I'm back from the national navigation agency. They want a navigation satellite with solar panels, four a year, to fill a constellation that ships, aircraft and ground forces will steer by. Each one enters service soon after launch, so it must stay repairable until the last weeks.

**Job.** It works in a circular orbit at 20,200 km, from where Earth is 28 degrees across. It sends ranging signals on 1575.42 and 1227.60 MHz to all of the Earth it can see, timed by clocks on board. It also carries the agency's burst-detection instruments. One is optical, faces Earth and must be kept from stray sunlight. Ground control must reach the craft in any attitude.

**Power and life.** 700 W on a 28 V bus at the end of seven years. Eclipses last up to an hour, and service can't stop in them.

**Pointing.** The antennas face Earth while the panels face the Sun. Either the body (about its Earth axis) or the panels must be able to make half a turn within ten minutes.

**Launch.** The rocket leaves it in a transfer orbit and the craft does the rest. Stowed, it gets a cylinder 2.9 m across and 3.0 m high above the separation plane, and 0.45 m below that plane, inside the adapter and around it. Loads are 9.4 g along the rocket and 3 g across. The first sideways mode must be above 15 Hz. The clamp band needs a lip 945 mm across and 5.5 mm high over a 15 degree ramp. The adapter's spigot is 908 mm outside, 20 mm wide and 6 mm high.

**Limits.** At most 1,000 kg in the final orbit, and 6 m in span with everything open, which is the width of the test hall.

We build it as a spacecraft house would: machining, casting, forging, sheet metal, composites, moulding, welding, electronics and clean rooms, with qualified suppliers for flight equipment.

**Design reasoning**

**Facing Earth and Sun at once**

1. **Turning wings.** The wings hold 5.0 m² of cells square to the Sun. Aged silicon ones, at an optimistic 139 W/m², would put only 23.9 A × 28 V = 669 W on the bus. Triple-junction gallium arsenide cells cost more but give enough, with 15 strings of 20 on an outer panel and 7 on an inner one. A cell of 26 cm² starts at 0.45 A, and an inner panel's, of 24 cm², at 0.42 A; I count on 0.31 A from either after seven years. Cells on the body's sides would see the Sun edge-on whenever it lies along the Earth axis. Two wings on drives keep the area. Four outer panels give 136 W each and three inner ones 64 W: 736 W at the strings' 29.3 V. The fourth inner panel carries a shunt resistor for surplus power.

2. **Direct wing drive.** Two brushed torque motors on one hollow shaft give 2 × 0.42 = 0.84 N m. I estimate friction at 0.14 N m and a wing's inertia at 28 kg m², so it reaches 25 deg/min in under a second. Gears would add wear and backlash for torque that isn't needed. Two preloaded 50 mm bearings carry the shaft. Sixteen slip rings of 3 A, half of them return, pass 24 A. Fresh cells start near 1361 × 0.28 = 381 W/m², and in strings just long enough for 29.3 V they could drive 36 A from the stronger wing. Twenty in series, still about 36 V when old and hot, hold it below 44 × 0.45 = 20 A. Each wing's shunts take 600/28 = 21 A.

3. **Four reaction wheels, leaning 45 degrees.** Each gives 0.1 N m and, at 2000 rpm, about 9 N m s. About the Earth axis that is 0.28 N m and 25 N m s. Half a turn in 600 s, with an inertia near 800 kg m², needs 0.03 N m and 8.4 N m s. Two electromagnets unload the wheels.

**Getting through the launch and the burn**

4. **A solid apogee motor.** The 40 kg of hydrazine for station-keeping would give an 880 kg craft only 2200 × 40/880 = 100 m/s; the orbit needs more than a kilometre a second. A bought 930 mm solid motor has to supply that, inside a 960 mm thrust cylinder. Its skirt carries the thrust of 42 kN at 42,000/(π × 922 × 4) = 3.6 MPa; at launch the full motor presses on it with about twice that.

5. **Sandwich body.** Decks, walls and webs are 25 mm honeycomb with 1.2 mm aluminium skins, about 10 kg/m². Solid plate as stiff would be 16 mm thick and 43 kg/m², over 400 kg more on 13 m². Twenty M5 screws hold each side wall by friction, an estimated 14 kN against 8.5 kN; dowels back them up.

6. **Wings folded forward.** An open wing is 2.85 m wide, but 0.94 m off the axis the envelope's chord is only 2.2 m. So each wing has a boom and two panels to either side. The drive turns half round, then the root folds 90 degrees, the inner panels 10 and the outer 35. Folded aft, the tips would hang 1.15 m below the separation plane. Forward, the stack stays within 2.56 m across.

7. **Springs, stops and ties.** Three springs on each panel line give 1.1 N m flat and 2.7 at 90 degrees; the root spring gives 3.2 and 7.5. Dampers slow them, and tapered pins wedge each line onto its stop. Seven cones a wing sit in cups in the walls. I estimate at most 0.9 kN on a cone, against ties of 3 kN. Thermal knives free the panels, then the boom.

8. **Spin about the Earth axis for the burn.** That axis must have the largest inertia, so the batteries and their regulator stand on the corner walls. The margin is thin, an estimated 1.06 to 1, so the inertias must be measured before launch, with an inert motor in place. Tungsten and steel weights, 22 kg, trim the balance.

**Signals and instruments**

9. **Twelve helices in a 1200 mm cage.** One antenna would favour Earth's centre over its more distant rim. Four inner helices take most of the power, and eight outer ones oppose them to flatten the beam. Each is wound at 33.6 mm on ceramic of permittivity 6, making a turn 1.05 guided wavelengths at the upper frequency. The cores cost 12 × 0.51 = 6.1 kg.

10. **Clocks, command and sensors.** Two caesium and two rubidium clocks: one runs, three are spares. One command antenna stands on a carbon mast, another on the aft deck. The optical sensor looks out through a blackened shade with a baffle.

**Heat and propellant**

11. **Louvres on the side walls.** These walls lie across the wing axis, so the Sun only grazes them. Eight frames open 1.48 m², which sheds about 520 W at 20 °C. Plain radiators would lose the same with the payload off, and the heaters average only 36 W. Bimetal coils turn the blades. Blankets cover the rest, and each battery has a radiator plate.

12. **Two titanium tanks.** Each holds 20 litres of hydrazine at 22 bar. Without its ring's help, a dome's straight rim would see 2.2 × 188.5/3 = 138 MPa, half of the metal's yield. Each feeds a welded thruster cluster on an end wall.

**Making four a year**

- Skins, flat rings, pads and wing covers: laser-cut. Trays, boom keels and brackets: also bent. At this volume no press tool pays.
- Thrust cylinder, skirts and shade barrel: rolled and welded.
- Tank halves, antenna cups and shade cone: spun, so all are round with generous corners.
- Hubs, housings and flywheels: turned. Hinge leaves and cases: milled. The launch ring is machined seamless from plate.
- Booms, panel keels and tubes: sawn stock. Corner posts and louvre blades: sawn from extrusions of their own section.
- Bought: motor, thrusters, valves, clocks, radio units, batteries, cells, cores, blankets, bearings, motors, hold-downs.

**Cables.** The harness rings the thrust cylinder through slots in the webs. Side and corner walls have service loops, so they are plugged in while held off the body. Wing leads run through the hollow shaft. Every joint from tank to thruster is welded.

**Assembly and service**

1. Set the thrust cylinder on the aft deck; add webs, wheels and tanks, then the Earth deck.
2. Equip the walls while they lie flat. Plug in and close the side walls.
3. Close the end walls, add the clusters and weld the fuel pipes through the open corners.
4. Mount the antennas on the Earth deck, then close the corner walls. End-wall boxes can still come out through these.
5. Mount the aft antenna, and hang the wings on a weight-relief rig.
6. At the launch site, bolt in the motor stage from aft, fold and tie the wings, and check the balance on a spin table. The weights sit inside the corner walls, so changing one means unfolding the wings again. The ties' tensioners sit inside the closed walls too, and how to work them there is still open. They must move to the ties' outer ends, to be tightened from outside the folded wings; each outer panel has 20 blanks among its cells that can make way for the holes. The inner ends must lock in through the cups, since each release test cuts the ties inside the body. I still have to work out the spanner's way through panels and boom, past the sun sensors' leads, the lock itself, and a catch that keeps the cut tie from rattling in its cone.

**Check against the brief**

| Target | Verdict |
|---|---|
| Four a year | The processes suit it, with no dedicated forming tools beyond spinning formers and extrusion dies. One craft every 13 weeks isn't shown yet: assembly and test times and the suppliers' deliveries must be worked out |
| Signals over all visible Earth | To be tested; the ceramic-cored helices need a pattern measurement |
| Burst instruments, optical one shaded | Carried; stray light to be tested |
| Command in any attitude | To be tested where the two antenna patterns meet |
| 700 W at 28 V | To be tested: 81 strings × 0.31 A = 25.1 A, and 25.1 A × 28 V = 703 W. For that, 0.31/0.45 = 69% of the fresh current must be left after seven years, and 0.31/0.42 = 74% in the inner panels' smaller cells. I estimate 0.85 × 0.93 × 0.97 = 77% after radiation, dulled glass and the July Sun; a radiation test of the cells must confirm it |
| One-hour eclipse | Met: 19.6 A × 1 h uses 19% of 105 Ah |
| Seven years | Missed so far: the boards are laid out with commercial chips, which this orbit would kill. They need radiation-hard ones. The dose behind the cases' 4 mm lids, a hard part for each task and new layouts are still to be worked out; the power boards' wing fuses and diodes must then carry the fresh cells' 20 A. The wheels' bearings and the drives' brushes need a life test |
| Half turn in ten minutes | Wings met, 7.2 min; body met on estimated inertia |
| Reaches its own orbit | To be confirmed against the launcher's transfer orbit |
| Stowed envelope | Met: 2.56 m across (limit 2.9), 2.53 m above the plane (3.0), 0.36 m below (0.45) |
| 9.4 g and 3 g | Missed so far: the folded wings' ties can't be tightened inside the closed walls (step 6). The rest is to be tested |
| Above 15 Hz | Estimated 28 Hz for the folded wings; to be tested |
| Clamp band and spigot | Met in nominal size; the spigot's fit in the ring still needs its tolerances |
| 1,000 kg | Met only if the harness, still to be weighed, stays under 119 kg: the pieces with fuel add up to about 881 kg before it, so I'm over my own budget of 844 kg |
| 6 m span | Met: 5.33 m |
| Repairable late | Met for boxes on end and corner walls until the wings are folded. Those on a side wall come out only once its wing and two corner walls are off; that work has yet to be timed. Missed so far for the welded fuel system, which stays in: I must work out how to cut out a failed valve or thruster and weld in another at the launch site |

Battery and motor temperatures rest on guessed joints and coatings, so a thermal balance test, with an inert motor in place, must confirm them.

The model below still has the tensioners inside the walls and the commercial chips. I won't release it for building until both are changed and the fuel system's repair is worked out.

design.py (build123d, millimetres) builds the pieces and their assembly, and ends with product, the parts list, where each made piece names the folder of its shop programs. Its other words: bodies: what moves as one, the first standing still; joins: how the copies of a body hold; joints: a tree, each at 0 in the pose drawn; stops: copies that meet at the end of a range; springs: their two ends; cables: drawn only; order: each copy with the way it comes from, and how far; show: about six seconds of the product at work; stands: false if it is held, hung or bolted down; yearly: how many are made in a year; spec: the ratings, loads, sizes and flows of such a product; drives: what moves each axis; balances: it walks, flies, swims or balances. Part 1 of 6:

FILE: design.py
"""X points to Earth, y runs along the wing booms."""

import math
import random
from collections import defaultdict, namedtuple
from functools import cache

from build123d import *


# A hole: its mouth, the way in, diameter and depth; kind is "drill", "ream" or "tap" (pitch only if fine).
Bore = namedtuple("Bore", "at along d depth kind pitch through", defaults=("drill", None, True))
COARSE = {3: 0.5, 4: 0.7, 5: 0.8, 6: 1, 8: 1.25, 10: 1.5, 12: 1.75}
CLEAR = {3: 3.4, 4: 4.5, 5: 5.5, 6: 6.6, 8: 9, 12: 13.5}
LEAD_IN = 0.5  # the chamfer at the mouth of a reamed hole
UP, DOWN, FORE, AFT, OUT, BACK = (0, 0, 1), (0, 0, -1), (1, 0, 0), (-1, 0, 0), (0, 1, 0), (0, -1, 0)


def circle_of(radius, count, start=0, centre=(0, 0)):
    turns = [math.radians(start + k * 360 / count) for k in range(count)]
    return [(centre[0] + radius * math.cos(t), centre[1] + radius * math.sin(t)) for t in turns]


def corners_of(x, y, centre=(0, 0)):
    return [(centre[0] + i * x, centre[1] + j * y) for i, j in ((1, 1), (-1, 1), (-1, -1), (1, -1))]


# ---- Body
BODY_WIDTH, BODY_HEIGHT, BODY_LENGTH, CORNER_CUT = 1520, 1960, 1110, 350
PANEL, SKIN = 25, 1.2  # sandwich panels
INSERT_DEPTH = 16
# A core's potted inserts and spools stray by 1.3 over a panel's length. Skins, spools and what is screwed along a whole core have so much play, under button heads
PANEL_PLAY = 1.6
PANEL_CLEAR = {d: round(d + PANEL_PLAY, 1) for d in (4, 5, 8, 16)}
MITRE = math.tan(math.radians(22.5))
WALL_WIDTH = {"Side": BODY_HEIGHT - 2 * CORNER_CUT, "End": BODY_WIDTH - 2 * CORNER_CUT, "Corner": CORNER_CUT * math.sqrt(2)}
WALL_INSIDE = {"Side": BODY_WIDTH / 2 - PANEL, "End": BODY_HEIGHT / 2 - PANEL,
               "Corner": ((BODY_WIDTH + BODY_HEIGHT) / 2 - CORNER_CUT) / math.sqrt(2) - PANEL}
CORNER_SHIFT = (BODY_HEIGHT - BODY_WIDTH) / 2 / math.sqrt(2)  # from the diagonal to a corner wall's middle
DECK_X = BODY_LENGTH / 2 - PANEL  # the decks' inner faces
DECK_SCREWS = {"Side": (-480, -240, 0, 240, 480), "End": (-280, 0, 280), "Corner": (-60, 120)}  # along each wall
# At 9.4 g a side wall and half its wing bear on twenty screws with 8.5 kN, which friction holds to 14. A dowel in every row, reamed in place, backs them up
POST_T, POST_LEG, POST_LENGTH, POST_SCREW, POST_STATIONS, POST_DOWEL = 8, 40, 1050, 28, range(-470, 471, 235), 120
DOWEL_D, DOWEL_L, DOWEL_SUNK = 8, 40, 1
# Smooth blankets cover the walls and the aft deck, so that heat leaves by the louvres and the batteries' radiators alone. They lie over the screw heads, which have pockets in them.
WRAP_T, WRAP_POCKET, WRAP_GAP = 5, (13, 3.5), 2

# ---- Thrust cylinder, webs and launch ring
CYLINDER_R, CYLINDER_T, CYLINDER_END = 480, 4, DECK_X - 1
RING_R, RING_T, RING_SCREW_R = 515, 12, 498
RING_SCREWS, LAUNCH_SCREWS = circle_of(RING_SCREW_R, 8, 22.5), circle_of(RING_SCREW_R, 32, 180 / 32)
# The motor stands on a skirt on the launch ring. The three go in together from aft, last of all, and 24 screws at each end of the skirt take its 42 kN.
MOTOR_X, MOTOR_RING_D, MOTOR_RING_T, MOTOR_RING_BORE, SKIRT_SCREW_R, SKIRT_STAGGER = -160, 939, 10, 864, 447, 7.5
SKIRT_SCREWS, MOTOR_SCREWS, ACCESS_HOLE = circle_of(SKIRT_SCREW_R, 24, SKIRT_STAGGER), circle_of(SKIRT_SCREW_R, 24), 13.5  # each row goes in through holes in the other ring
SKIRT_R, SKIRT_T, SKIRT_ENDS, AFT_BORE = 463, 4, (MOTOR_RING_T - BODY_LENGTH / 2, MOTOR_X - MOTOR_RING_T), 940
WEB_ANGLES, WEB_DECK_SCREWS = (45, 135, 225, 315), (620, 850)
WEB_INNER_SCREWS, WEB_OUTER_SCREWS, WEB_DOWELS = (*range(-490, -69, 60), 430, 490), range(-450, 451, 100), (-200, 200)
WEB_SLOT = (-40, 400, 560)  # the harness passes here: from x, to x, out to this radius
HOIST_X, HOIST_THREAD, HOIST_DEPTH = 400, 12, 30  # a block between each web's skins takes a swivel hoist ring, through the corner wall
CLAMP_D, CLAMP_LIP, CLAMP_RAMP, LAUNCH_HEIGHT = 945, 5.5, 15, 50  # 937 clamp-band interface
LAUNCH_WEB, LAUNCH_FOOT, LAUNCH_T = (454, 464), 518, 14
APOGEE_D, APOGEE_X, NOZZLE_D, NOZZLE_END = 930, 40, 600, -960  # Star 37 class
APOGEE_BAND_X, NOZZLE_BOSS_R = APOGEE_X + 20, 130
FIRING_UNIT, FIRING_BOX = (-300, 0, -370), (70, 90, 100)  # on the motor's aft dome, where a hand reaches it through the launch ring
MOTOR_WRAP_T = 3  # blankets keep the propellant warm before the burn, and the hot case off the body after it
# The launcher's adapter centres itself in the ring's web by a steel-faced spigot. The separation switches stand on the ring's inner foot and face its end.
SPIGOT_W, SPIGOT_H, SWITCH_THREAD, SWITCH_GAP, SWITCH_TURN = 20, 6, 12, 2, SKIRT_STAGGER / 2
SWITCH_R, SWITCH_H = LAUNCH_WEB[0] - SPIGOT_W / 2, LAUNCH_HEIGHT - LAUNCH_T - SPIGOT_H - SWITCH_GAP
SEPARATION_SWITCHES = circle_of(SWITCH_R, 2, SWITCH_TURN)
# Their leads and the firing lead leave through the web, under the clamp band, and are plugged into the aft deck once the motor stage is bolted on.
STAGE_LEAD_Z, FIRING_LEAD_TURN, STAGE_SOCKETS = 22, 177.5, circle_of(590, 2)

# ---- Equipment
UNIT_L, UNIT_W, UNIT_EAR, UNIT_FLANGE, UNIT_SCREW = 200, 144, 15, 6, (108, 55)
CASE_H, CASE_WALL, CASE_FLOOR, CASE_LEDGE, CASE_CORNER, LID_T = 50, 8, 4, (14, 14), 9, 4
LID_SCREWS, BOARD_SCREWS, SOCKETS = corners_of(UNIT_L / 2 - 5.5, UNIT_W / 2 - 5.5), corners_of(84, 50), corners_of(55, 30)
LID_SOCKETS = corners_of(18, 30)
RADIO_SOCKETS = SOCKETS + LID_SOCKETS
BOARD_SIZE, BOARD_T, BOARD_CORNER, SOCKET_THREAD, PLUG_H = (178, 120), 1.6, 4, 16, 36
CAESIUM, RUBIDIUM, BATTERY = (420, 170, 200), (280, 130, 150), (400, 190, 190)
CAESIUM_AT, RUBIDIUM_AT = (-280, 320), (-300, -320)
RADIO_AT = ((140, 330), (390, 330), (390, -330), (140, -330))
CASE_AT, END_AT = ((-280, 0), (335, 0), (175, 0)), ((310, 200), (310, -200))
# Folded, the craft spins about x. The batteries stand on the corner walls, beside the centre of mass, which makes that its major axis:
# Ixx is 1.06 times the next moment with the motor loaded, and 1.07 times burnt out.
BATTERY_AT, CORNER_AT = (175, -40), (-105, -20)
CORNER_UNITS = {45: ("Battery", "Power board"), 135: ("Charge regulator", "Burst detector"), 225: ("Battery", "Power board"), 315: ("Battery", "Burst detector")}
END_UNITS = {0: ("Control board", "Gyro pack"), 180: ("Control board", "Transponder")}
# Each battery sheds its heat through the wall to a radiator plate. The blanket's layers are cut away there, and only its cover runs on, bonded to the plate
BATTERY_RADIATOR, BATTERY_RADIATOR_AT = (400, 260, 4), (BATTERY_AT[0], -5)
# Each corner wall has a fore and an aft seat for tungsten blocks and steel plates, which are set on the spin table. The stacks drawn make up for the antenna and the shade:
# they put the folded craft's centre of mass within 0.5 of the thrust axis, and its major axis within 0.2 degrees of it.
TRIM, TRIM_T, TRIM_AT, TRIM_SCREWS, TRIM_BOLTS = (100, 150), {"Trim block": 12, "Trim plate": 5}, ((430, 25), (-300, 25)), ((0, -55), (0, 55)), (16, 20, 30, 35, 40, 50)
TRIM_STACKS = {45: ((0, 0), (0, 3)), 135: ((0, 3), (3, 0)), 225: ((1, 2), (0, 0)), 315: ((1, 1), (0, 1))}  # blocks and plates
HYBRID, HYBRID_AT, HYBRID_SCREWS, HYBRID_SOCKETS = (110, 60, 16), (-200, -800), corners_of(48, 22), ((-26, 0), (0, 0), (26, 0))  # on the Earth deck
ROD_AT, ROD_SCREWS, ROD_LENGTH = 640, corners_of(300, 26), 760  # nutation dampers and one electromagnet on the webs; the other lies square to it, on the Earth deck
UMBILICAL_AT = (-620, 190)
GROMMET_HOLE, PLUG_HOLE, LEAD_HOLE = 16, 26, 5.5

# ---- Wing drive, z outward from the wall's inner face
DRIVE_D, DRIVE_LENGTH, DRIVE_NOSE, DRIVE_BODY, DRIVE_FLANGE, DRIVE_REAR = 178, 140, 110, 124, 8, -52
DRIVE_SCREWS, COVER_SCREWS = circle_of(82, 6, 30), circle_of(56, 4, 45)
MAIN_BEARING, FRONT_BEARING_Z, REAR_BEARING_Z = (50, 66, 8), 15, -63
STATOR_D, MOTOR_L, RESOLVER_L, SPACER_L, SHAFT_BORE, NUT_THREAD = 100, 14, 10, 8, 30, 48
MOTOR_Z, RESOLVER_Z = (-7, -29), -47
SHAFT_FLANGE, SHAFT_TOP, SHAFT_END, COVER_BACK = 104, 36, -75, -64
HUB_D, HUB_NECK, HUB_FACE, HUB_END, HUB_ROOM, HUB_WALL, HUB_PILOT = 160, 66, 48, 125, 50, 12, 16
HUB_SCREWS, FORK_SCREWS, HUB_OUTLET = corners_of(37, 24), circle_of(18, 4, 45), 80
# Half sections (radius, z, chamfer), from the lowest outer corner round.
DRIVE_HOUSING = [(DRIVE_BODY / 2, DRIVE_REAR, 0.5), (DRIVE_BODY / 2, -DRIVE_FLANGE), (DRIVE_D / 2, -DRIVE_FLANGE, 0.5), (DRIVE_D / 2, 0, 0.5),
                 (DRIVE_NOSE / 2, 0), (DRIVE_NOSE / 2, PANEL + 2, 1), (MAIN_BEARING[1] / 2, PANEL + 2, 0.5), (MAIN_BEARING[1] / 2, FRONT_BEARING_Z),
                 (31, FRONT_BEARING_Z), (31, 10), (47, 10), (47, MOTOR_Z[0] + MOTOR_L), (STATOR_D / 2 + 0.02, MOTOR_Z[0] + MOTOR_L), (STATOR_D / 2 + 0.02, DRIVE_REAR, 0.5)]
DRIVE_COVER = [(DRIVE_BODY / 2, COVER_BACK, 0.5), (DRIVE_BODY / 2, DRIVE_REAR, 0.5), (STATOR_D / 2 - 0.01, DRIVE_REAR), (STATOR_D / 2 - 0.01, RESOLVER_Z - 0.4, 0.5),
               (47, RESOLVER_Z - 0.4), (47, -50), (31, -50), (31, REAR_BEARING_Z + MAIN_BEARING[2]), (MAIN_BEARING[1] / 2, REAR_BEARING_Z + MAIN_BEARING[2]), (MAIN_BEARING[1] / 2, COVER_BACK, 0.5)]
SHAFT_R, SHAFT_RELIEF = MAIN_BEARING[0] / 2 - 0.01, (-65, -62, 22.8)
DRIVE_SHAFT = [(NUT_THREAD / 2, SHAFT_END, 1), (NUT_THREAD / 2, SHAFT_RELIEF[0]), (SHAFT_RELIEF[2], SHAFT_RELIEF[0]), (SHAFT_RELIEF[2], SHAFT_RELIEF[1]),
               (SHAFT_R, SHAFT_RELIEF[1], 0.5), (SHAFT_R, FRONT_BEARING_Z + MAIN_BEARING[2]), (27.5, FRONT_BEARING_Z + MAIN_BEARING[2]), (27.5, PANEL + 3),
               (SHAFT_FLANGE / 2 - 0.02, PANEL + 3, 0.5), (SHAFT_FLANGE / 2 - 0.02, SHAFT_TOP, 0.5), (SHAFT_BORE / 2, SHAFT_TOP, 1), (SHAFT_BORE / 2, SHAFT_END, 0.5)]
SHAFT_SLEEVE = [(27.5, 0, 0.3), (27.5, SPACER_L, 0.3), (25.05, SPACER_L, 0.3), (25.05, 0, 0.3)]
STATOR_SPACER = [(STATOR_D / 2 - 0.05, 0, 0.3), (STATOR_D / 2 - 0.05, SPACER_L, 0.3), (47, SPACER_L), (47, 0)]
BOOM_HUB = [(HUB_D / 2, PANEL + 1, 0.5), (HUB_D / 2, 40), (52, HUB_FACE), (HUB_NECK / 2, HUB_FACE), (HUB_NECK / 2, HUB_END, 1), (HUB_PILOT / 2 - 0.02, HUB_END),
            (HUB_PILOT / 2 - 0.02, HUB_END + 3, 0.5), (0, HUB_END + 3), (0, HUB_END - HUB_WALL), (HUB_ROOM / 2, HUB_END - HUB_WALL), (HUB_ROOM / 2, SHAFT_TOP, 0.5),
            (SHAFT_FLANGE / 2, SHAFT_TOP), (SHAFT_FLANGE / 2, PANEL + 3, 0.5), (DRIVE_NOSE / 2 + 0.6, PANEL + 3), (DRIVE_NOSE / 2 + 0.6, PANEL + 1)]  # the last step is the labyrinth
SPACER_GAP, RESOLVER_LEAD = 26, 10  # the leads cross the spacers in this gap; the resolver's leaves its winding so many degrees beside the motors'
LEAD_WAYS = [*((0, z - SPACER_L / 2) for z in MOTOR_Z), (RESOLVER_LEAD, RESOLVER_Z + RESOLVER_L + 2.5)]
LEAD_FRAMES = [Rot(0, 0, turn) * Pos(0, 0, z) for turn, z in LEAD_WAYS]
LEAD_SLEEVE, SLEEVE_END = (3.7, 4.5, 16), 47  # bore, outside, long; the radius at which it ends
DRIVE_HOUSING_BORES = [*(Bore((x, y, -DRIVE_FLANGE), UP, CLEAR[5], DRIVE_FLANGE) for x, y in DRIVE_SCREWS),
                       *(Bore((x, y, DRIVE_REAR), UP, 4, 11, "tap", through=False) for x, y in COVER_SCREWS),
                       *(Bore(tuple((way * Pos(-DRIVE_BODY / 2, 0)).position), tuple(Plane(way).x_dir), LEAD_SLEEVE[1], 13) for way in LEAD_FRAMES)]
DRIVE_COVER_BORES = [Bore((x, y, COVER_BACK), UP, CLEAR[4], DRIVE_REAR - COVER_BACK) for x, y in COVER_SCREWS]
DRIVE_PIN_D, DRIVE_PIN_L, DRIVE_PIN_WALL, DRIVE_PIN_CHAMFER, DRIVE_PIN_SLOT = 3, 10, 0.6, 0.6, 0.36  # ISO 8752
DRIVE_PIN_AT, DRIVE_PIN_OUT = (19, 0), 4  # it turns the slip ring, and puts no bending on it
DRIVE_SHAFT_BORES = [*(Bore((x, y, SHAFT_TOP), DOWN, 6, 8, "tap") for x, y in HUB_SCREWS), Bore((*DRIVE_PIN_AT, SHAFT_END), UP, DRIVE_PIN_D, 8, through=False)]
BOOM_HUB_BORES = [*(Bore((x, y, HUB_FACE), DOWN, CLEAR[6], HUB_FACE - SHAFT_TOP) for x, y in HUB_SCREWS),
                  *(Bore((x, y, HUB_END), DOWN, CLEAR[6], HUB_WALL) for x, y in FORK_SCREWS), *(Bore((side * HUB_NECK / 2, 0, HUB_OUTLET), (-side, 0, 0), GROMMET_HOLE, 12) for side in (-1, 1))]

# ---- Wings: x is the cells' normal, y runs outward, z across
SPAN, WING_ANGLES = 5330, {"near": 2, "far": -3}
WING_LENGTH, WING_WIDTH, WING_SKIN = 1620, 640, 0.5
WING_MIDDLE = SPAN / 2 - WING_LENGTH / 2
BOOM = (PANEL, 50, 3)  # thick, wide, wall
INNER_LEAF, OUTER_LEAF = 20, 40  # from a hinge's axis to the panel's edge
INNER_LINE = BOOM[1] / 2 + INNER_LEAF
OUTER_LINE = INNER_LINE + INNER_LEAF + WING_WIDTH + OUTER_LEAF
WING_REACH = OUTER_LINE + OUTER_LEAF + WING_WIDTH
WING_SHIFT = 10  # the wing stands so far before its drive's axis, which then runs through its centre of mass
AXIS_HEIGHT = max(WING_REACH * math.cos(t) + WING_SHIFT * math.sin(t) + PANEL / 2 * abs(math.sin(t)) for t in map(math.radians, WING_ANGLES.values()))  # the lowest wing tip lies at z = 0
INNER_STATIONS, OUTER_STATIONS = (1270, 1630, 1930, 2145, 2622), (1140, 1630, 2160, 2622)
SPRUNG, DAMPED, LATCHED = {"inner": (1270, 1930, 2622), "outer": (1140, 2160, 2622)}, 1630, {"inner": 1930, "outer": 1630}
LEAF_W, FINGER, KNUCKLE, LEAF_FRONT = 84, 15, 11, 24
# Thrust washers locate each line at its latched hinge; the others float, so that a panel may run 60 K warmer than its neighbour
FINGER_PLAY, ROOT_PLAY, THRUST_WASHER = 1.7, 0.2, (8.4, 16, 1.6)
Nose = namedtuple("Nose", "radius relief flat folded")  # a finger runs clear of its mate; the lands that stop it, flat and folded, begin so far from the axis
LEAF_NOSE, ROOT_NOSE = Nose(10, 1.5, 16, 6), Nose(22, 1.5, 26, 14)
FOOT_L, LEAF_SCREW, LEAF_SCREW_Y, FOLD = 24, 13, 28, 90
HINGE_X = PANEL / 2 - LEAF_FRONT
PIN_D, PIN_R, PANEL_DAMPER, DAMPER_TANG = 8, 3.96, (20, 23.4, 12), (18, 5)  # the damper: across, long, its rotor across; its tangs: long, wide
Plunger = namedtuple("Plunger", "d pitch thread pin travel flats hexagon knob knob_h at")  # at: from the hinge's axis
PANEL_LATCH, ROOT_LATCH = Plunger(10, 1, 15, 5, 6, 12, 5, 15, 16, 16), Plunger(16, 1.5, 26, 8, 8, 19, 8, 31, 29, 22)  # index plungers
# The pin's taper bears on one side of its hole and wedges the hinge onto its stop, so that no play is left; it has travel in hand for wear and scatter.
LATCH_TAPER, LATCH_PLAY, LATCH_SPARE, LOCK_NUT = 6, 0.5, 1.5, (24, 8)
Coil = namedtuple("Coil", "wire radius turns pitch leg preload")
# Three springs on each panel line give 1.1 N m when flat and 2.7 folded; the root's gives 3.2 and 7.5.
PANEL_COIL, ROOT_COIL = Coil(2, 7, 10, 2.1, 18, 60), Coil(4.2, 21, 8, 4.25, 40, 65)
CLIP_SEAT, PIN_LAND, PIN_LAND_R = -LEAF_W / 2 - FINGER_PLAY, LEAF_W / 2 - 6, PIN_D / 2 + 0.02  # the land under the head is pressed into the fixed leaf
HINGE_PIN = [(PIN_R, CLIP_SEAT - 3, 0.5), (PIN_R, CLIP_SEAT - 0.75), (3, CLIP_SEAT - 0.75), (3, CLIP_SEAT), (PIN_R, CLIP_SEAT), (PIN_R, PIN_LAND - 0.5), (PIN_LAND_R, PIN_LAND), (PIN_LAND_R, LEAF_W / 2),
             (5.5, LEAF_W / 2), (5.5, LEAF_W / 2 + 2, 0.5), (0, LEAF_W / 2 + 2), (0, CLIP_SEAT - 3)]  # groove for a DIN 6799 clip 6
ROOT_Y, ROOT_W, ROOT_KNUCKLE, ROOT_FRONT, ROOT_PIN_D = 920, 100, 24, 36, 12
ROOT_X = (ROOT_KNUCKLE - ROOT_FRONT) / 2
TENON_X = WING_SHIFT - ROOT_X  # from the hinge's axis to the boom's middle
FORK_L, TONGUE_L, TENON, TENON_SCREWS, BUSH_D = ROOT_Y - WALL_INSIDE["Side"] - HUB_END, 50, (18.8, 43.8, 70), (68, 102), 14
TENON_CORNER, TENON_LEAD_IN = 2, 1
BOOM_START = ROOT_Y + TONGUE_L
DAMPER_SCREWS, DAMPER_H = ((-12, 40), (12, 40)), 22
# The latch switch lies in the fork and looks out of the stop that the tongue's inner finger lands on
LATCH_SWITCH, LATCH_SWITCH_HOLE, LATCH_SWITCH_AT, LATCH_SWITCH_GAP = (6.5, 30), 6.6, (30, 1.5 * FINGER - ROOT_W / 2), 0.4
ROOT_PIN = [(ROOT_PIN_D / 2 - 0.015, -ROOT_W / 2, 0.8), (ROOT_PIN_D / 2 - 0.015, ROOT_W / 2 + 15, 0.8), (0, ROOT_W / 2 + 15), (0, -ROOT_W / 2)]
PIN_FLAT, PIN_FLATS = 5, ((21, 34), (ROOT_W / 2 + 2, ROOT_W / 2 + 15))  # for the set screw and for the damper
SPRING_ARBOR = [(16, -18.5, 0.5), (16, 18.5, 0.5), (6.1, 18.5, 0.5), (6.1, -18.5, 0.5)]
CELL_T, CELL_MARGIN, CELL_BORDER, CELL_PITCH, CELL_GAP = 1, 8, 30, (40, 72), 2.5  # twenty cells in series make a string
BAND, BAND_BREAKS = (275, 545), (1310, 1624)
SHUNT_Z, SHUNT_Y, SHUNT_BAR, SHUNT_BORDER, SHUNT_RISE = (145, 622), (1155, 2595), 95, 26, 10
SHUNT_FIELD = (SHUNT_Y[1] - SHUNT_Y[0] - 2 * SHUNT_BAR) / 3
FAR_SHUNT, FAR_SHUNT_Y, FAR_SHUNT_LEAD_Y = (1240, 275), 2020, 1420  # the far wing's shunts lie on the backs of its inner panels
PAD_T, COVER_T = 5, 0.5
LARGE_PAD, SMALL_PAD, END_PAD = (220, 106), (155, 72), (16, 46)
LARGE_PAD_Y, SMALL_PAD_Y, END_PAD_Y, PAD_BORDER, COVER_NECK = 2310, (1498, 1752), 2088, 11, 36
SUN_SENSOR, SUN_SENSOR_Y, JUNCTION, JUNCTION_Y = (40, 46, 22), (1930, 2480, 2545), (120, 44, 30), 1140
YAW_SENSOR_Y = SUN_SENSOR_Y[1]  # its slit lies across the boom, and the others' along it
TAB, TAB_Y, TAB_Z = (40, 60), (1493, 2255), 654
TIP_RAIL, DOUBLER_W, BOOM_BOX_Y = (15, 560, 3), {"Inner": 38, "Outer": 20}, (1150, 1225)  # doublers lie under the hinges' screws, along both edges of an inner panel
CELL_MIDDLE = WING_MIDDLE - CELL_MARGIN  # the cells run from the root's edge to the tip's rail
TERMINAL, TERMINAL_Y, TERMINAL_Z, WING_LOOP = (40, 20, 12), 1345, {"Inner": 240, "Outer": 120}, 32
BOOM_SPACER = (10, 20)  # the hinges' screws clamp the boom's rear wall through these

# ---- Hold-downs
# For launch the drives turn half round and the wings fold forward, cells outward, round the antennas: they lie 940 or more ahead of the nozzle's exit.
# The boom sits with one cone, and each outer panel with three, in cups that are sunk into the walls. Keels carry what stands beyond the Earth deck:
# the folded wing's first mode is a sideways one at 28 Hz, where a launcher usually asks for 15, and 9.4 g of thrust or 3 g across load no cone with more than 0.9 kN.
STOWED = {"root": 90, "inner": 10, "outer": 35}
FORE_TIE, AFT_TIE, NEAR_TIE, FAR_TIE = 495, 180, 60, 325  # along the craft; from the outer panel's inner edge
PANEL_TIES, TIE_SHIFT = ((FORE_TIE, NEAR_TIE), (FORE_TIE, FAR_TIE), (AFT_TIE, FAR_TIE)), ROOT_Y + ROOT_X  # the shift leads from the craft's x to the boom's y
SEAT_T, SEAT_POST, SEAT_BORE, SEAT_TIP, SEAT_SLOPE = 6, 36, 22, 9, math.tan(math.radians(55))  # so blunt a cone leaves its cup whichever hinge opens first
SEAT_CONE, SEAT_HEAD, TIE_THREAD, TIE_STUB = (SEAT_POST / 2 - SEAT_TIP) / SEAT_SLOPE, 30, 6, 4
CUP_THREAD, CUP_FLANGE, CUP_TAIL, CUP_TOP = (42, 1.5), (54, 8), 52, PANEL + WRAP_T
INNER_FOLD = Pos(ROOT_Y + TENON_X + HINGE_X, INNER_LINE) * Rot(0, 0, STOWED["inner"])  # as seen from the Earth
OUTER_FOLD = INNER_FOLD * Pos(0, OUTER_LINE - INNER_LINE) * Rot(0, 0, STOWED["outer"])
FOLDED_EDGE = (Rot(0, 0, -45) * OUTER_FOLD * Pos(-PANEL / 2 - HINGE_X, OUTER_LEAF)).position  # the outer panel's back: out along the diagonal, and beside it
WALL_CUPS = {"Side": [(FORE_TIE, 0)], "End": [], "Corner": [(x, FOLDED_EDGE.Y + across - CORNER_SHIFT) for x, across in PANEL_TIES]}
Seat = namedtuple("Seat", "d screws height")
BOOM_SEAT = Seat(70, corners_of(19, 19), ROOT_Y + TENON_X - PANEL / 2 - WALL_INSIDE["Side"] - CUP_TOP + SEAT_CONE)
PANEL_SEAT = Seat(90, corners_of(26, 26), FOLDED_EDGE.X - WALL_INSIDE["Corner"] - CUP_TOP + SEAT_CONE)
PANEL_KEEL, PANEL_KEEL_Y, PANEL_KEEL_Z, KEEL_MITRES, KEEL_SCREW = (30, 80, 1.5), (1050, 2270), (150, 265), (30, 60), 15  # wide, deep, wall; its ends are mitred to bare their screws
# The boom's keel is a Z of sheet. It stands on feet between the hinges, and a window passes a panel's cable.
BOOM_KEEL_T, BOOM_KEEL_H, BOOM_KEEL_LIP, BOOM_KEEL_BEND, BOOM_KEEL_ARCH, BOOM_KEEL_WINDOW = 2, 120, 17, 2, 16, (30, 44)
BOOM_KEEL_FEET = ((1028, 1076), (1455, 1575), (1690, 1870), (1990, 2085), (2205, 2330))
BOOM_KEEL_SCREWS = [(8, y) for start, end in BOOM_KEEL_FEET for y in (start + KEEL_SCREW, end - KEEL_SCREW)]

# ---- Louvres: x along the blades, z out of the wall
LOUVRE, LOUVRE_T, LOUVRE_BEND, LOUVRE_H, LOUVRE_BORDER = (455, 470), 1.5, 1.5, 31.5, 12
LOUVRE_AT, LOUVRE_SCREWS = corners_of(287.5, 345), corners_of(216, 223) + [(-220, 0), (220, 0)]
BLADES, BLADE_PITCH, BLADE_W, BLADE_T, JOURNAL, JOURNAL_PLAY, BLADE_OPEN = 20, 19.5, 19, 1, 3, 0.25, 50
BLADE_Y = [(k - (BLADES - 1) / 2) * BLADE_PITCH for k in range(BLADES)]
BLADE_Z, BLADE_END = LOUVRE_H - JOURNAL / 2 - JOURNAL_PLAY, LOUVRE[0] / 2 - LOUVRE_BORDER - 1
SPINE_W, BLADE_NECK, BLADE_LUG, RADIATOR_T = 16, 8.8, (2.5, 7), 0.5
END_BLANKET, END_BLANKET_AT = (200, 35, 3), corners_of(109, 212.5)

# ---- Earth face: seen on the deck, whose x and y are the craft's y and z
ARRAY_AT, CAGE_D, CAGE_H, CAGE_POSTS = (0, -300), 1200, 273, circle_of(575, 16)
FOOT_H, FEET, PLANE_T, BASE_HOOP, TOP_HOOP, STAY = 45, circle_of(525, 8), 4, (552, 12), (552, 8), (505, 24)
INNER_RING, OUTER_RING, INNER_TURN = 150, 395, 67.5
HELICES = circle_of(INNER_RING, 4, INNER_TURN) + circle_of(OUTER_RING, 8)
CUP_D, CUP_H, CUP_T, ROD_D, ROD_H, ROD_TAPER = 200, 162, 1.5, 40, 550, 100
# Fourteen more feet stand between the cups, and each cup is screwed down by a ring in its mouth: the array's first mode is at 46 Hz, and it sags 0.02 for each g
INNER_FEET = circle_of(62, 2, INNER_TURN - 45) + circle_of(275, 4, INNER_TURN - 12) + circle_of(275, 4, INNER_TURN + 12) + circle_of(310, 4, INNER_TURN - 45)
BASE_RING_BORE, BASE_RING_T, BASE_RING_SCREWS = 168, 8, circle_of(91, 4, 45)
HELIX_FRAMES = [Pos(x, y) * Rot(0, 0, math.degrees(math.atan2(y, x))) for x, y in HELICES]
CAGE_POST_L = CAGE_H - FOOT_H - PLANE_T - BASE_HOOP[1] - TOP_HOOP[1]
CAGE_POST = [(7, 0, 0.5), (7, CAGE_POST_L, 0.5), (0, CAGE_POST_L), (0, 0)]
ANTENNA_FOOT = [(4, -12, 0.8), (4, -2.5), (3.1, -2.5), (3.1, 0), (10, 0, 0.5), (10, FOOT_H, 0.5), (0, FOOT_H), (0, -12)]
ROD_WALL, ROD_SEAT, FEED_HOLE, ROD_FOOT_H, FEED_PIN_D = 2, 4, 28, 28, 8
FEED_LINE, FEED_TOP, HELIX_SLEEVE = 17, 184, (45, 2)  # pin and sleeve cross the cup as a coaxial line of 50 ohm
ROD_PLUG = ROD_D / 2 - ROD_WALL - 0.1
HELIX_FOOT = [(FEED_HOLE / 2 - 0.3, -PLANE_T, 0.5), (FEED_HOLE / 2 - 0.3, 0), (ROD_D / 2, 0), (ROD_D / 2, ROD_SEAT), (ROD_PLUG, ROD_SEAT), (ROD_PLUG, ROD_FOOT_H, 1),
              (FEED_PIN_D / 2, ROD_FOOT_H), (FEED_PIN_D / 2, -PLANE_T)]
FEED_PIN = [(FEED_PIN_D / 2 - 0.05, 1 - PLANE_T, 0.5), (FEED_PIN_D / 2 - 0.05, ROD_FOOT_H), (FEED_LINE / 2, ROD_FOOT_H), (FEED_LINE / 2, FEED_TOP, 0.5),
            (0, FEED_TOP), (0, 1 - PLANE_T)]  # its screw clamps the feed strip
TIP_PLUG = 12
HELIX_TIP = [(ROD_PLUG, -TIP_PLUG), (ROD_PLUG, 0), (ROD_D / 2, 0), (10, ROD_TAPER, 1), (0, ROD_TAPER), (0, -TIP_PLUG)]
WIRE_D, WIRE_BEND, HELIX_R, HELIX_PITCH, HELIX_TURNS, HELIX_START = 2, 3, 16.8, 40, 6, 190  # right-handed
WIRE_TAIL, WIRE_SEAT = (0, -WIRE_BEND), 8
# A core of permittivity 6 slows the wave by 1.9: a turn is 1.05 guided wavelengths at L1 and 0.82 at L2, so the slim helix beams along its axis
CORE_D, CORE_Z = 31.4, (HELIX_START + WIRE_D, ROD_H - ROD_TAPER - TIP_PLUG)
HELIX_COLLAR = [(34, 0, 0.5), (34, 4), (23, 22), (ROD_D / 2 + 0.05, 22), (ROD_D / 2 + 0.05, 0, 0.5)]
HELIX_CUP = [(ROD_D / 2 + 0.2, 0), (CUP_D / 2 - CUP_T, 0, 4), (CUP_D / 2 - CUP_T, CUP_H - CUP_T)]
# The feed is a tree of 50 ohm microstrip whose four arms are mirror images; every branch leaves its junction at a right angle. It halves the power twice through
# quarter-wave steps. At each fork the inner helix has the full line, and the two outer ones a quarter wave of 96 ohm. The inner four take 86% of the power at L2 and 90% at L1,
# at a standing-wave ratio of 1.1, and all twelve lie within 10 degrees of one phase. The outer eight are turned half round, and so oppose the inner
FEED_D, FEED_T, STRIP_T, STRIP_W, STRIP_PAD = 900, 1.6, 0.5, 4.5, 8
FEED_FORK, FEED_TEE, FEED_ELBOW, OUTER_STEP_W, ARM_STEP, TRUNK_STEP = 342, 384, 35, 1.1, (39, 2), (47, 2.8)  # the steps: long, wide
LAUNCHER_TURN, LAUNCHER_PIN, LAUNCHER_T, LAUNCHER_H, LAUNCHER_SCREWS = INNER_TURN - 45, 26, 5, 17, ((41, -8), (41, 8))
COAX_HOLE = (0, -560)
SHADE_AT, SHADE_SCREWS, SHADE_NECK, SHADE_D, SHADE_H = (-430, 605), circle_of(109, 4, 15), (200, 190), 352, 595
SHADE_CONE_H, SHADE_BAND, BAFFLE_BORE = 135, 40, 270
SHADE_LUG, LUG_TURN, LUG_Z, LUG_SCREWS = (34, 12, 3), 130, 170, ((-10, 0), (10, 0))  # the earthing strap's lug
LUG_FRAME = Rot(0, 0, LUG_TURN) * Pos(SHADE_NECK[0] / 2, 0, LUG_Z) * Rot(0, 90, 0)
NECK = [(118, 0, 0.5), (118, 20, 1), (SHADE_NECK[0] / 2, 20), (SHADE_NECK[0] / 2, SHADE_NECK[1]), (88, SHADE_NECK[1]), (88, SHADE_NECK[1] + 4, 0.5), (85, SHADE_NECK[1] + 4), (85, 0, 0.5)]
SHADE_CONE = [(88.2, 0), (SHADE_NECK[0] / 2, 0, 4), (SHADE_D / 2 + 0.1, SHADE_CONE_H, 6), (SHADE_D / 2 + 0.1, SHADE_CONE_H + SHADE_BAND)]
CONE_T, BARREL_START = 3, SHADE_NECK[1] + 3 + SHADE_CONE_H + 2
FLASH_SCREWS, SENSOR_HOLE = circle_of(72, 3), 120
EYE_AT, EYE_SCREWS = (430, 605), circle_of(80, 3, 90)  # the mast stays 17 degrees off its axis, and Earth's limb is at 14
HATCH_AT, HATCH_SCREWS = (0, 835), circle_of(80, 3, 90)  # a hand hole over the upper tank's line
HATCH = [(95, 0, 0.5), (95, 18, 2), (0, 18), (0, 3), (70, 3), (70, 0, 0.5)]
XRAY_AT, XRAY, XRAY_SCREWS, XRAY_HOLE = (-85, 470), (90, 120, 50), corners_of(37, 52), (-85, 550)
MAST_AT, MAST_SCREWS, MAST_D, MAST_WALL, MAST_SEAT, MAST_TOP, MAST_TIP = (0, 575), circle_of(40, 4, 45), 40, 2, 10, 1090, 1370
MAST_FOOT = [(50, 0, 0.5), (50, MAST_SEAT, 0.5), (25, MAST_SEAT), (25, 70, 1), (MAST_D / 2 + 0.05, 70, 0.5), (MAST_D / 2 + 0.05, MAST_SEAT), (17, MAST_SEAT), (17, 0, 0.5)]
AFT_MAST_AT, AFT_MAST_TOP = (560, 430), 100  # a second command antenna, on the aft deck, covers the other half of the sky
MAST_COLLAR = [(29, 0, 1), (29, 12, 1), (MAST_D / 2 + 0.05, 12, 0.5), (MAST_D / 2 + 0.05, 0, 0.5)]
CONE_L = MAST_TIP - MAST_TOP
INSULATOR_T, RADOME_D, RADOME_WALL, RADOME_L, RADOME_SPIGOT = 4, 62, 1.5, 195, 6  # with this light tip the mast's first mode is at 36 Hz
RADOME_PLUG = RADOME_D / 2 - RADOME_WALL - 0.1
MAST_INSULATOR = [(MAST_D / 2 - MAST_WALL - 0.1, -30, 0.5), (MAST_D / 2 - MAST_WALL - 0.1, 0), (RADOME_D / 2, 0, 1), (RADOME_D / 2, INSULATOR_T), (RADOME_PLUG, INSULATOR_T),
                  (RADOME_PLUG, INSULATOR_T + RADOME_SPIGOT, 0.5), (14, INSULATOR_T + RADOME_SPIGOT, 0.5), (14, -30)]
NOSE_L = CONE_L - RADOME_L
RADOME_TIP = [(RADOME_PLUG, -RADOME_SPIGOT, 0.5), (RADOME_PLUG, 0), (RADOME_D / 2, 0), (RADOME_D / 2, 2), (7, NOSE_L - 25), (3, NOSE_L, 0.5), (0, NOSE_L), (0, 46), (8, 46), (26.5, 0), (26.5, -RADOME_SPIGOT)]
CONE_ANTENNA = [(28, 0), (8, 200), (0, 200), (0, 199), (7, 199), (26.8, 2), (0, 2), (0, -14), (5, -14), (5, 0)]  # its spiral arms are printed
LINER_T, CRINKLE_CELL, CRINKLE_H, BLANKET_HOLE = 3, 46, 15, 565

# ---- Reaction wheels, z along the spin axis
WHEEL_AT, WHEEL_LEAN = (760, 165), 45  # along the diagonal and beside it
WHEEL_D, WHEEL_CASE, WHEEL_BASE_T, WHEEL_JOINT, WHEEL_BEARING, WHEEL_BALL = 280, 264, 6, 52, (12, 28, 8), 4.8
WHEEL_SCREWS, WHEEL_COVER_SCREWS, FLYWHEEL_SCREWS, CAP_SCREWS = circle_of(127, 4, 45), circle_of(136, 6, 30), circle_of(17, 4), circle_of(26, 3)
WHEEL_BOARD, WHEEL_BOARD_SCREWS, STANDOFF_H = (150, 120), corners_of(69, 54), 8
LOWER_BEARING_Z, UPPER_BEARING_Z, WHEEL_STATOR_Z, FLYWHEEL_Z, WHEEL_TOP, WHEEL_SOCKET_Z, SEAL_GROOVE = 60, 122, 75, 103, 134, 26, (54.5, 57.2, 127.4)
JOURNAL_R, SEAT_R = WHEEL_BEARING[0] / 2 + 0.005, WHEEL_BEARING[1] / 2 + 0.01  # m5 and H7
WHEEL_MOTOR_D, WHEEL_STACK, WHEEL_WINDING, WHEEL_GAP_D, WHEEL_GAP, WHEEL_BORE, WHEEL_SLOTS, WHEEL_POLES = 50, 14, (18.8, 23.4, 4), 35, 0.6, 26, 18, 20
WHEEL_FLOOR, CAP_SEAL, WAVE, LEAD_SEAL = (55, 58), (28, 1.5, 1.2), (23, 27.6, 0.3, 1.4), (4, 63, 68)  # the rotor's room is sealed, to be pumped down for tests
WHEEL_HOUSING = [(WHEEL_CASE / 2, WHEEL_BASE_T, 0.5), (WHEEL_CASE / 2, 46), (WHEEL_D / 2, 46, 0.5), (WHEEL_D / 2, WHEEL_JOINT, 0.5), (128.97, WHEEL_JOINT),
                 (128.97, SEAL_GROOVE[0]), (SEAL_GROOVE[2], SEAL_GROOVE[0]), (SEAL_GROOVE[2], SEAL_GROOVE[1]), (128.97, SEAL_GROOVE[1]), (128.97, 60, 1), (31, 60), (31, 90, 0.5),
                 (25.02, 90, 0.5), (25.02, WHEEL_STATOR_Z), (23.6, WHEEL_STATOR_Z), (23.6, 68), (SEAT_R, 68, 0.5), (SEAT_R, LOWER_BEARING_Z),
                 (12, LOWER_BEARING_Z), (12, WHEEL_FLOOR[1]), (0, WHEEL_FLOOR[1]), (0, WHEEL_FLOOR[0]), (100, WHEEL_FLOOR[0]), (122, 44), (122, WHEEL_BASE_T, 0.5)]
COVER_HUB = 119  # its bore runs straight through, and slides over the upper bearing
WHEEL_COVER = [(WHEEL_D / 2, WHEEL_JOINT, 0.5), (WHEEL_D / 2, 57, 0.5), (WHEEL_CASE / 2, 57), (WHEEL_CASE / 2, 105), (32, 122), (32, WHEEL_TOP, 0.5),
               (16.05, WHEEL_TOP), (16.05, WHEEL_TOP - CAP_SEAL[2]), (SEAT_R, WHEEL_TOP - CAP_SEAL[2], 0.3), (SEAT_R, COVER_HUB, 1), (24, COVER_HUB), (129, 102), (129, WHEEL_JOINT, 1)]
CAP_FOOT = UPPER_BEARING_Z + WHEEL_BEARING[2] + WAVE[3]  # the upper bearing floats under a wave washer
WHEEL_CAP = [(13.95, CAP_FOOT, 0.3), (13.95, WHEEL_TOP), (32, WHEEL_TOP, 0.5), (32, WHEEL_TOP + 4, 0.5), (20, WHEEL_TOP + 4), (20, 146), (12, 154), (0, 154),
             (0, 142), (11.5, 142), (11.5, CAP_FOOT)]
WHEEL_SHAFT = [(JOURNAL_R, LOWER_BEARING_Z - 1, 0.5), (JOURNAL_R, 68), (8, 68), (8, 73), (12.98, 73, 0.5), (12.98, 91), (14.5, 91), (14.5, 97), (23, 97, 0.5), (23, FLYWHEEL_Z, 0.5), (9.99, FLYWHEEL_Z),
               (9.99, 110, 0.5), (8, 110), (8, UPPER_BEARING_Z), (JOURNAL_R, UPPER_BEARING_Z), (JOURNAL_R, 131, 0.5), (0, 131), (0, LOWER_BEARING_Z - 1)]
FLYWHEEL = [(125, 64, 1), (125, 97, 1), (30, FLYWHEEL_Z + 6), (10, FLYWHEEL_Z + 6, 0.5), (10, FLYWHEEL_Z, 0.5), (30, FLYWHEEL_Z), (113, 95), (113, 64, 1)]
LEAD_R, LEAD_L, PHASE_D, HALL_D = sum(WHEEL_WINDING[:2]) / 2, 15, 1.4, 2
HALL_LEAD, PHASE_LEADS, SUPPLY_LEAD = (LEAD_R, 0), circle_of(LEAD_R, WHEEL_SLOTS, 150)[:3], (-60, 0)
WHEEL_HOUSING_BORES = [*(Bore((x, y, WHEEL_BASE_T), UP, 5, 13, "tap", through=False) for x, y in WHEEL_SCREWS), *(Bore((x, y, WHEEL_JOINT), DOWN, 4, 6, "tap") for x, y in WHEEL_COVER_SCREWS),
                       *(Bore((x, y, LEAD_SEAL[2]), DOWN, LEAD_SEAL[0], LEAD_SEAL[2] - WHEEL_FLOOR[0]) for x, y in [HALL_LEAD, *PHASE_LEADS]), Bore((-WHEEL_CASE / 2, 0, WHEEL_SOCKET_Z), FORE, SOCKET_THREAD, 11, "tap", 1)]
WHEEL_COVER_BORES = [*(Bore((x, y, 57), DOWN, CLEAR[4], 5) for x, y in WHEEL_COVER_SCREWS), *(Bore((x, y, WHEEL_TOP), DOWN, 4, 9.5, "tap", through=False) for x, y in CAP_SCREWS)]
WHEEL_CAP_BORES = [*(Bore((x, y, WHEEL_TOP + 4), DOWN, CLEAR[4], 4) for x, y in CAP_SCREWS), Bore((0, 0, 154), DOWN, 8, 12, "tap")]
WHEEL_SHAFT_BORES = [Bore((x, y, FLYWHEEL_Z), DOWN, 4, 6, "tap") for x, y in FLYWHEEL_SCREWS]
FLYWHEEL_BORES = [Bore((x, y, FLYWHEEL_Z + 6), DOWN, CLEAR[4], 6) for x, y in FLYWHEEL_SCREWS]
WHEEL_BASE_BORES = [Bore((x, y, WHEEL_BASE_T), DOWN, 3, WHEEL_BASE_T, "tap") for x, y in WHEEL_BOARD_SCREWS]
BRACKET_T, BRACKET_W, BRACKET_BEND, BRACKET_RUN, BRACKET_TOP, BRACKET_FOOT = 5, 280, 6, 220, 55, 45
BRACKET_RISE = BRACKET_RUN * math.tan(math.radians(WHEEL_LEAN))
WHEEL_BRACKET = [(-BRACKET_RUN / 2 - BRACKET_TOP - BRACKET_FOOT, 0), (-BRACKET_RUN / 2 - BRACKET_TOP, 0, BRACKET_BEND), (-BRACKET_RUN / 2 - BRACKET_TOP, BRACKET_RISE, BRACKET_BEND),
                 (-BRACKET_RUN / 2, BRACKET_RISE, BRACKET_BEND), (BRACKET_RUN / 2, 0, BRACKET_BEND), (BRACKET_RUN / 2 + BRACKET_FOOT, 0)]
BRACKET_SCREWS = [(x, y) for x in (WHEEL_BRACKET[0][0] + 12, WHEEL_BRACKET[-1][0] - 12) for y in (-80, 80)]
BRACKET_BORES = [Bore((x, y, 0), UP, 5, BRACKET_T, "tap") for x, y in BRACKET_SCREWS]

# ---- Propulsion
TANK_AT, TANK_R, TANK_T, TANK_H, TANK_SCREWS = (-220, 718), 188.5, 3, 174, circle_of(210, 8, 22.5)
GIRTH_D, GIRTH_BORE, GIRTH_T, FILL_HOLE = 440, 372, 6, 60
TANK_HALF = [(10, 0), (TANK_R, 0, TANK_R - 18), (TANK_R, TANK_H)]
TANK_POLE = GIRTH_T / 2 + TANK_H + TANK_T
DIAPHRAGM_T, DIAPHRAGM_RIM = 0.5, 2

# Gas lies aft of the diaphragm, hydrazine before it. It stands partly rolled: 20 litres of fuel under 7.2 of gas, which blow down from 22 to 6.4 bar.
DIAPHRAGM = [(0, -42), (108, -42, 100), (155, -94, 4), (GIRTH_BORE / 2 - 1, -50, 80), (GIRTH_BORE / 2 - 1, 0)]
JACKET_T, JACKET_HOLE, JACKET_END, JACKET_LEAD, PIPE_WRAP = 4, 50, 162, 100, 12  # heaters under foil; the jacket stops short of the welds
# Each tank stands on a thin titanium skirt. At 10 g across, a screw of its rings is pulled with 1.2 kN, a third of its preload; the skirt leaks 0.11 W/K.
TANK_SKIRT_D, TANK_SKIRT_T, TANK_SKIRT_L, TANK_RING_T, TANK_FOOT_BORE = 400, 1.5, DECK_X + TANK_AT[0] - GIRTH_T / 2, 5, 352
TANK_FOOT_SCREWS, HEATER_LEAD_Z = circle_of(187, 8, 22.5), 25
TANK_SKIRT_ENDS = (1, TANK_SKIRT_L - 1)
VALVE_X, VALVE_L, VALVE_SCREWS, VALVE_HOLE, MANIFOLD, STUB_L, STUB_D = 90, 90, corners_of(26, 26), 44, (68, 20), 20, 4
NOZZLE_CANT, TAIL_D, TAIL_L, NIPPLE_L = 30, 14, 34, 6  # the large nozzle leans away from the wall by twice its own half-angle
TANK_BOSS = [(9.9, -TANK_T - 2, 0.3), (9.9, 0), (18, 0), (18, 3), (7, 8), (7, 22, 0.5), (3.2, 22), (3.2, 12), (2, 12), (2, -TANK_T - 2)]
# A cluster is built and proved on its base, whose top is its z = 0. It stands over the blanket on four laminate spacers, 0.1 W/K in all, and its bracket is gilded:
# in shade it loses 30 W at 10 C, where its heaters give 45.
BASE_T, BASE_SCREWS, BASE_AFT, BASE_ARM, BASE_SPINE, ISOLATOR = 8, [(x, side * y) for x, y in ((10, 315), (150, 130)) for side in (-1, 1)], -10, 60, (50, 40), (16, 8)
CLUSTER_W, CLUSTER_T, CLUSTER_X, CLUSTER_H, SHELF_W, CLUSTER_Z = 700, 5, 175, 72, 480, PANEL + ISOLATOR[1] + BASE_T
CLUSTER_BRACKET = [(120, 0), (CLUSTER_X, 0, 6), (CLUSTER_X, CLUSTER_H, 6), (55, CLUSTER_H)]
CLUSTER_SCREWS, NOZZLE_Y, POD_Y, POD_H, POD_L = [(132, y) for y in (-330, -70, 70, 330)], {"Inner": 65, "Outer": 195}, 315, 38, 192
NOZZLES = [(VALVE_X, side * y) for side in (-1, 1) for y in NOZZLE_Y.values()]
FLANGE_D, FLANGE_T, FLANGE_PITCH, FLANGE_PIN = 44, 8, 15, 4  # the large thruster has two screws, and a pin that lets it in only with its cant outward
CLUSTER_BORES = [*(Bore((x, y, CLUSTER_H), DOWN, 16, CLUSTER_T, "tap", 1) for x, y in NOZZLES), *(Bore((CLUSTER_X, y, POD_H), AFT, 16, CLUSTER_T, "tap", 1) for y in (-POD_Y, POD_Y)),
                 Bore((CLUSTER_X, 0, POD_H), AFT, TAIL_D + 0.5, CLUSTER_T), Bore((CLUSTER_X, 0, POD_H + FLANGE_PITCH), AFT, FLANGE_PIN, CLUSTER_T, "ream"),
                 *(Bore((CLUSTER_X, y, POD_H), AFT, CLEAR[4], CLUSTER_T) for y in (-FLANGE_PITCH, FLANGE_PITCH)), *(Bore((x, y, 0), UP, 5, CLUSTER_T, "tap") for x, y in CLUSTER_SCREWS)]
ISOLATOR_SECTION = [(ISOLATOR[0] / 2, 0), (ISOLATOR[0] / 2, ISOLATOR[1]), (CLEAR[5] / 2, ISOLATOR[1]), (CLEAR[5] / 2, 0)]
# Every joint from tank to thruster is welded. The pipe is quarter-inch tube and the lines eighth-inch; each path starts along x.
Tube = namedtuple("Tube", "d wall wrap path")
PIPE_D, PIPE_BEND, PIPE_START, PIPE_SOCKET, LINE_D, LINE_WALL, LINE_BEND, LINE_WRAP, POD_LOOP = 6.35, 30, TANK_AT[0] + TANK_POLE + 12, 10, 3.18, 0.5, 10, 7, 18
PIPE_RUN, PIPE_RISE, POD_END = VALVE_X - PIPE_START, WALL_INSIDE["End"] - VALVE_L - TANK_AT[1], CLUSTER_X - CLUSTER_T - POD_L
PORTS = {"Inner": (VALVE_X, 42, 15), "Outer": (VALVE_X, 85, 5), "Pod": (44, 22, 10), "Large": (108, 0, 22)}  # the ends of the manifold's stubs
# Hydrazine is filled and drained by a valve on the manifold's aft face, whose passage joins the inlet ahead of the latch valve's seat
SERVICE_STUB, SERVICE_SOCKET, SERVICE_BORE, SERVICE_RISER = (14, 12), 6.4, 3, (-17, 6)  # the stub: across, long; the riser: beside the axis, above the inlet
SERVICE_PORT = (-MANIFOLD[0] / 2 - SERVICE_STUB[1], 0, MANIFOLD[1] / 2)
POD_REACH = math.hypot(POD_Y - PORTS["Pod"][1], POD_H - PORTS["Pod"][2])
LINE_PATHS = {**{kind: [(0, 0), (drop, 0, LINE_BEND), (drop, y - PORTS[kind][1])] for kind, y in NOZZLE_Y.items() for drop in [CLUSTER_H - TAIL_L - PORTS[kind][2]]},
              "Large": [(0, 0), (CLUSTER_X - TAIL_L - PORTS["Large"][0], 0, LINE_BEND), (CLUSTER_X - TAIL_L - PORTS["Large"][0], POD_H - PORTS["Large"][2])],
              "Pod": [(0, 0), (POD_LOOP, 0, LINE_BEND), (POD_LOOP, POD_REACH, LINE_BEND), (POD_END - PORTS["Pod"][0], POD_REACH)]}
LINES = {kind: Tube(LINE_D, LINE_WALL, LINE_WRAP, path) for kind, path in LINE_PATHS.items()}
FUEL_PIPE = Tube(PIPE_D, 0.7, PIPE_WRAP, [(0, 0), (PIPE_RUN, 0, PIPE_BEND), (PIPE_RUN, PIPE_RISE)])


# ======== Features


def eased(points, closed=True):
    """The edges through the points; a third number rounds that corner."""
    spots, edges, ends = [Vector(*p[:2]) for p in points], [], []
    for k, (p, here) in enumerate(zip(points, spots)):
        if len(p) < 3 or not p[2]:
            ends.append((here, None, here))
            continue
        a, b = (spots[k - 1] - here).normalized(), (spots[(k + 1) % len(spots)] - here).normalized()
        half = math.radians(a.get_angle(b)) / 2
        run = p[2] / math.tan(half)
        ends.append((here + a * run, here + (a + b).normalized() * (p[2] / math.sin(half) - p[2]), here + b * run))
    for k, (start, middle, end) in enumerate(ends):
        if middle is not None:
            edges.append(Edge.make_three_point_arc(start, middle, end))
        if (closed or k < len(ends) - 1) and (ends[(k + 1) % len(ends)][0] - end).length > 1e-6:
            edges.append(Edge.make_line(end, ends[(k + 1) % len(ends)][0]))
    return edges


def outline(points, plane=Plane.XY):
    with BuildSketch(plane) as sketch:
        add(Face(Wire(eased(points))))
    return sketch.sketch


def chamfered(profile):
    """A half section's corners, with each chamfer as two points."""
    points = []
    for k, p in enumerate(profile):
        here = Vector(*p[:2])
        near = [Vector(*q[:2]) for q in (profile[k - 1], profile[(k + 1) % len(profile)])]
        points += [tuple(here + (q - here).normalized() * p[2])[:2] for q in near] if len(p) > 2 else [p]
    return points


def half_section(profile):
    return outline(chamfered(profile), Plane.XZ)


def strip(path, thick):
    """The section of a sheet that lies to the left of the path (to the right if thick is negative); a third number is a bend's inner radius."""
    spots, near, far = [Vector(*p[:2]) for p in path], [], []
    ways = [(b - a).normalized() for a, b in zip(spots, spots[1:])]
    for p, here, a, b in zip(path, spots, ways[:1] + ways, ways + ways[-1:]):
        other = here + Vector(-(a + b).Y, (a + b).X) * (thick / (1 + a.dot(b)))
        radii = (0, 0) if len(p) < 3 else (p[2] + abs(thick), p[2]) if a.cross(b).Z * thick > 0 else (p[2], p[2] + abs(thick))
        near.append((here.X, here.Y, radii[0]))
        far.append((other.X, other.Y, radii[1]))
    return outline(near + far[::-1], Plane.XZ)


def block(x0, x1, y0, y1, z0, z1, mode=Mode.ADD):
    with Locations(((x0 + x1) / 2, (y0 + y1) / 2, (z0 + z1) / 2)):
        Box(abs(x1 - x0), abs(y1 - y0), abs(z1 - z0), mode=mode)


def rod(d, z0, z1, spots=((0, 0),), mode=Mode.ADD):
    with Locations(*((x, y, (z0 + z1) / 2) for x, y in spots)):
        Cylinder(d / 2, abs(z1 - z0), mode=mode)


def pierce(spots, d, z0=-1, z1=PANEL + 1):
    rod(d, z0, z1, spots, Mode.SUBTRACT)


def drill(bores):
    """Holes of any direction; under a blind thread the tap drill runs on for three pitches."""
    cutters = []
    for b in bores:
        mouth = Plane(b.at, z_dir=b.along)
        cutters.append(Solid.make_cylinder(b.d / 2, b.depth, mouth))
        if b.kind == "ream":
            cutters.append(Solid.make_cone(b.d / 2 + LEAD_IN, b.d / 2 - LEAD_IN, 2 * LEAD_IN, mouth))
        if b.kind == "tap" and not b.through:
            pitch = b.pitch or COARSE[b.d]
            cutters.append(Solid.make_cylinder((b.d - pitch) / 2, 3 * pitch, mouth.offset(b.depth)))
    add(cutters, mode=Mode.SUBTRACT)


def turned(profile, bores=()):
    with BuildPart() as part:
        revolve(half_section(profile), axis=Axis.Z)
        if bores:
            drill(bores)
    return part.part


def tube_section(bore, outside, z0, z1, chamfer=0):
    edge = (chamfer,) if chamfer else ()
    return [(outside / 2, z0, *edge), (outside / 2, z1, *edge), (bore / 2, z1, *edge), (bore / 2, z0, *edge)]


def plate(shape, thick, holes=()):
    """A flat piece from z = 0; holes are (places, diameter)."""
    with BuildPart() as part:
        with BuildSketch():
            if isinstance(shape, list):
                add(outline(shape))
            else:
                Circle(shape / 2)
            for spots, d in (hole for hole in holes if hole[0]):
                with Locations(*spots):
                    Circle(d / 2, mode=Mode.SUBTRACT)
        extrude(amount=thick)
    return part.part


def rectangle(length, width, radius=0):
    return [(x, y, radius) for x, y in corners_of(length / 2, width / 2)]


def inserts(spots, d, z, along):
    """Potted inserts in a core's face."""
    return [Bore((x, y, z), along, d, INSERT_DEPTH, "tap") for x, y in spots]


def tapped(bores):
    return [{"male": False, "d": b.d, "pitch": b.pitch or COARSE[b.d], "from": list(b.at), "to": list(Vector(b.at) + Vector(b.along) * b.depth)} for b in bores if b.kind == "tap"]


def stud(d, z0, z1, pitch=None):
    return {"male": True, "d": d, "pitch": pitch or COARSE[d], "from": [0, 0, z0], "to": [0, 0, z1]}


def moved_spots(spots, centre):
    return [(x + centre[0], y + centre[1]) for x, y in spots]


# ======== Body: a wall's x is the craft's, its z points outward from its inner face


def feet_of(size):
    """The four screws of a clock or a battery."""
    return corners_of(size[0] / 2 - 8, size[1] / 2 - 20)


def across(centres):
    """The screws of standard units that lie across a wall."""
    return [p for centre in centres for p in corners_of(UNIT_SCREW[1], UNIT_SCREW[0], centre)]


def wall_half(kind):
    return WALL_WIDTH[kind] / 2 - PANEL * MITRE


def post_screws(kind):
    return [(x, side * (wall_half(kind) - POST_SCREW)) for side in (-1, 1) for x in POST_STATIONS]


def post_dowels(kind):
    return [(POST_DOWEL, side * (wall_half(kind) - POST_SCREW)) for side in (-1, 1)]


def on_web(kind, stations):
    return [(x, -CORNER_SHIFT) for x in stations if kind == "Corner"]


def edge_screws(kind):
    """Through the wall into both decks, and into the web behind a corner wall."""
    return [(side * (DECK_X + PANEL / 2), y) for side in (-1, 1) for y in DECK_SCREWS[kind]] + on_web(kind, WEB_OUTER_SCREWS)


def hand_of(kind, angle):
    """Two of the corner walls are mirror images of the other two."""
    return -1 if kind == "Corner" and angle % 180 != 45 else 1


def handed(spots, hand):
    return [(x, hand * y) for x, y in spots]
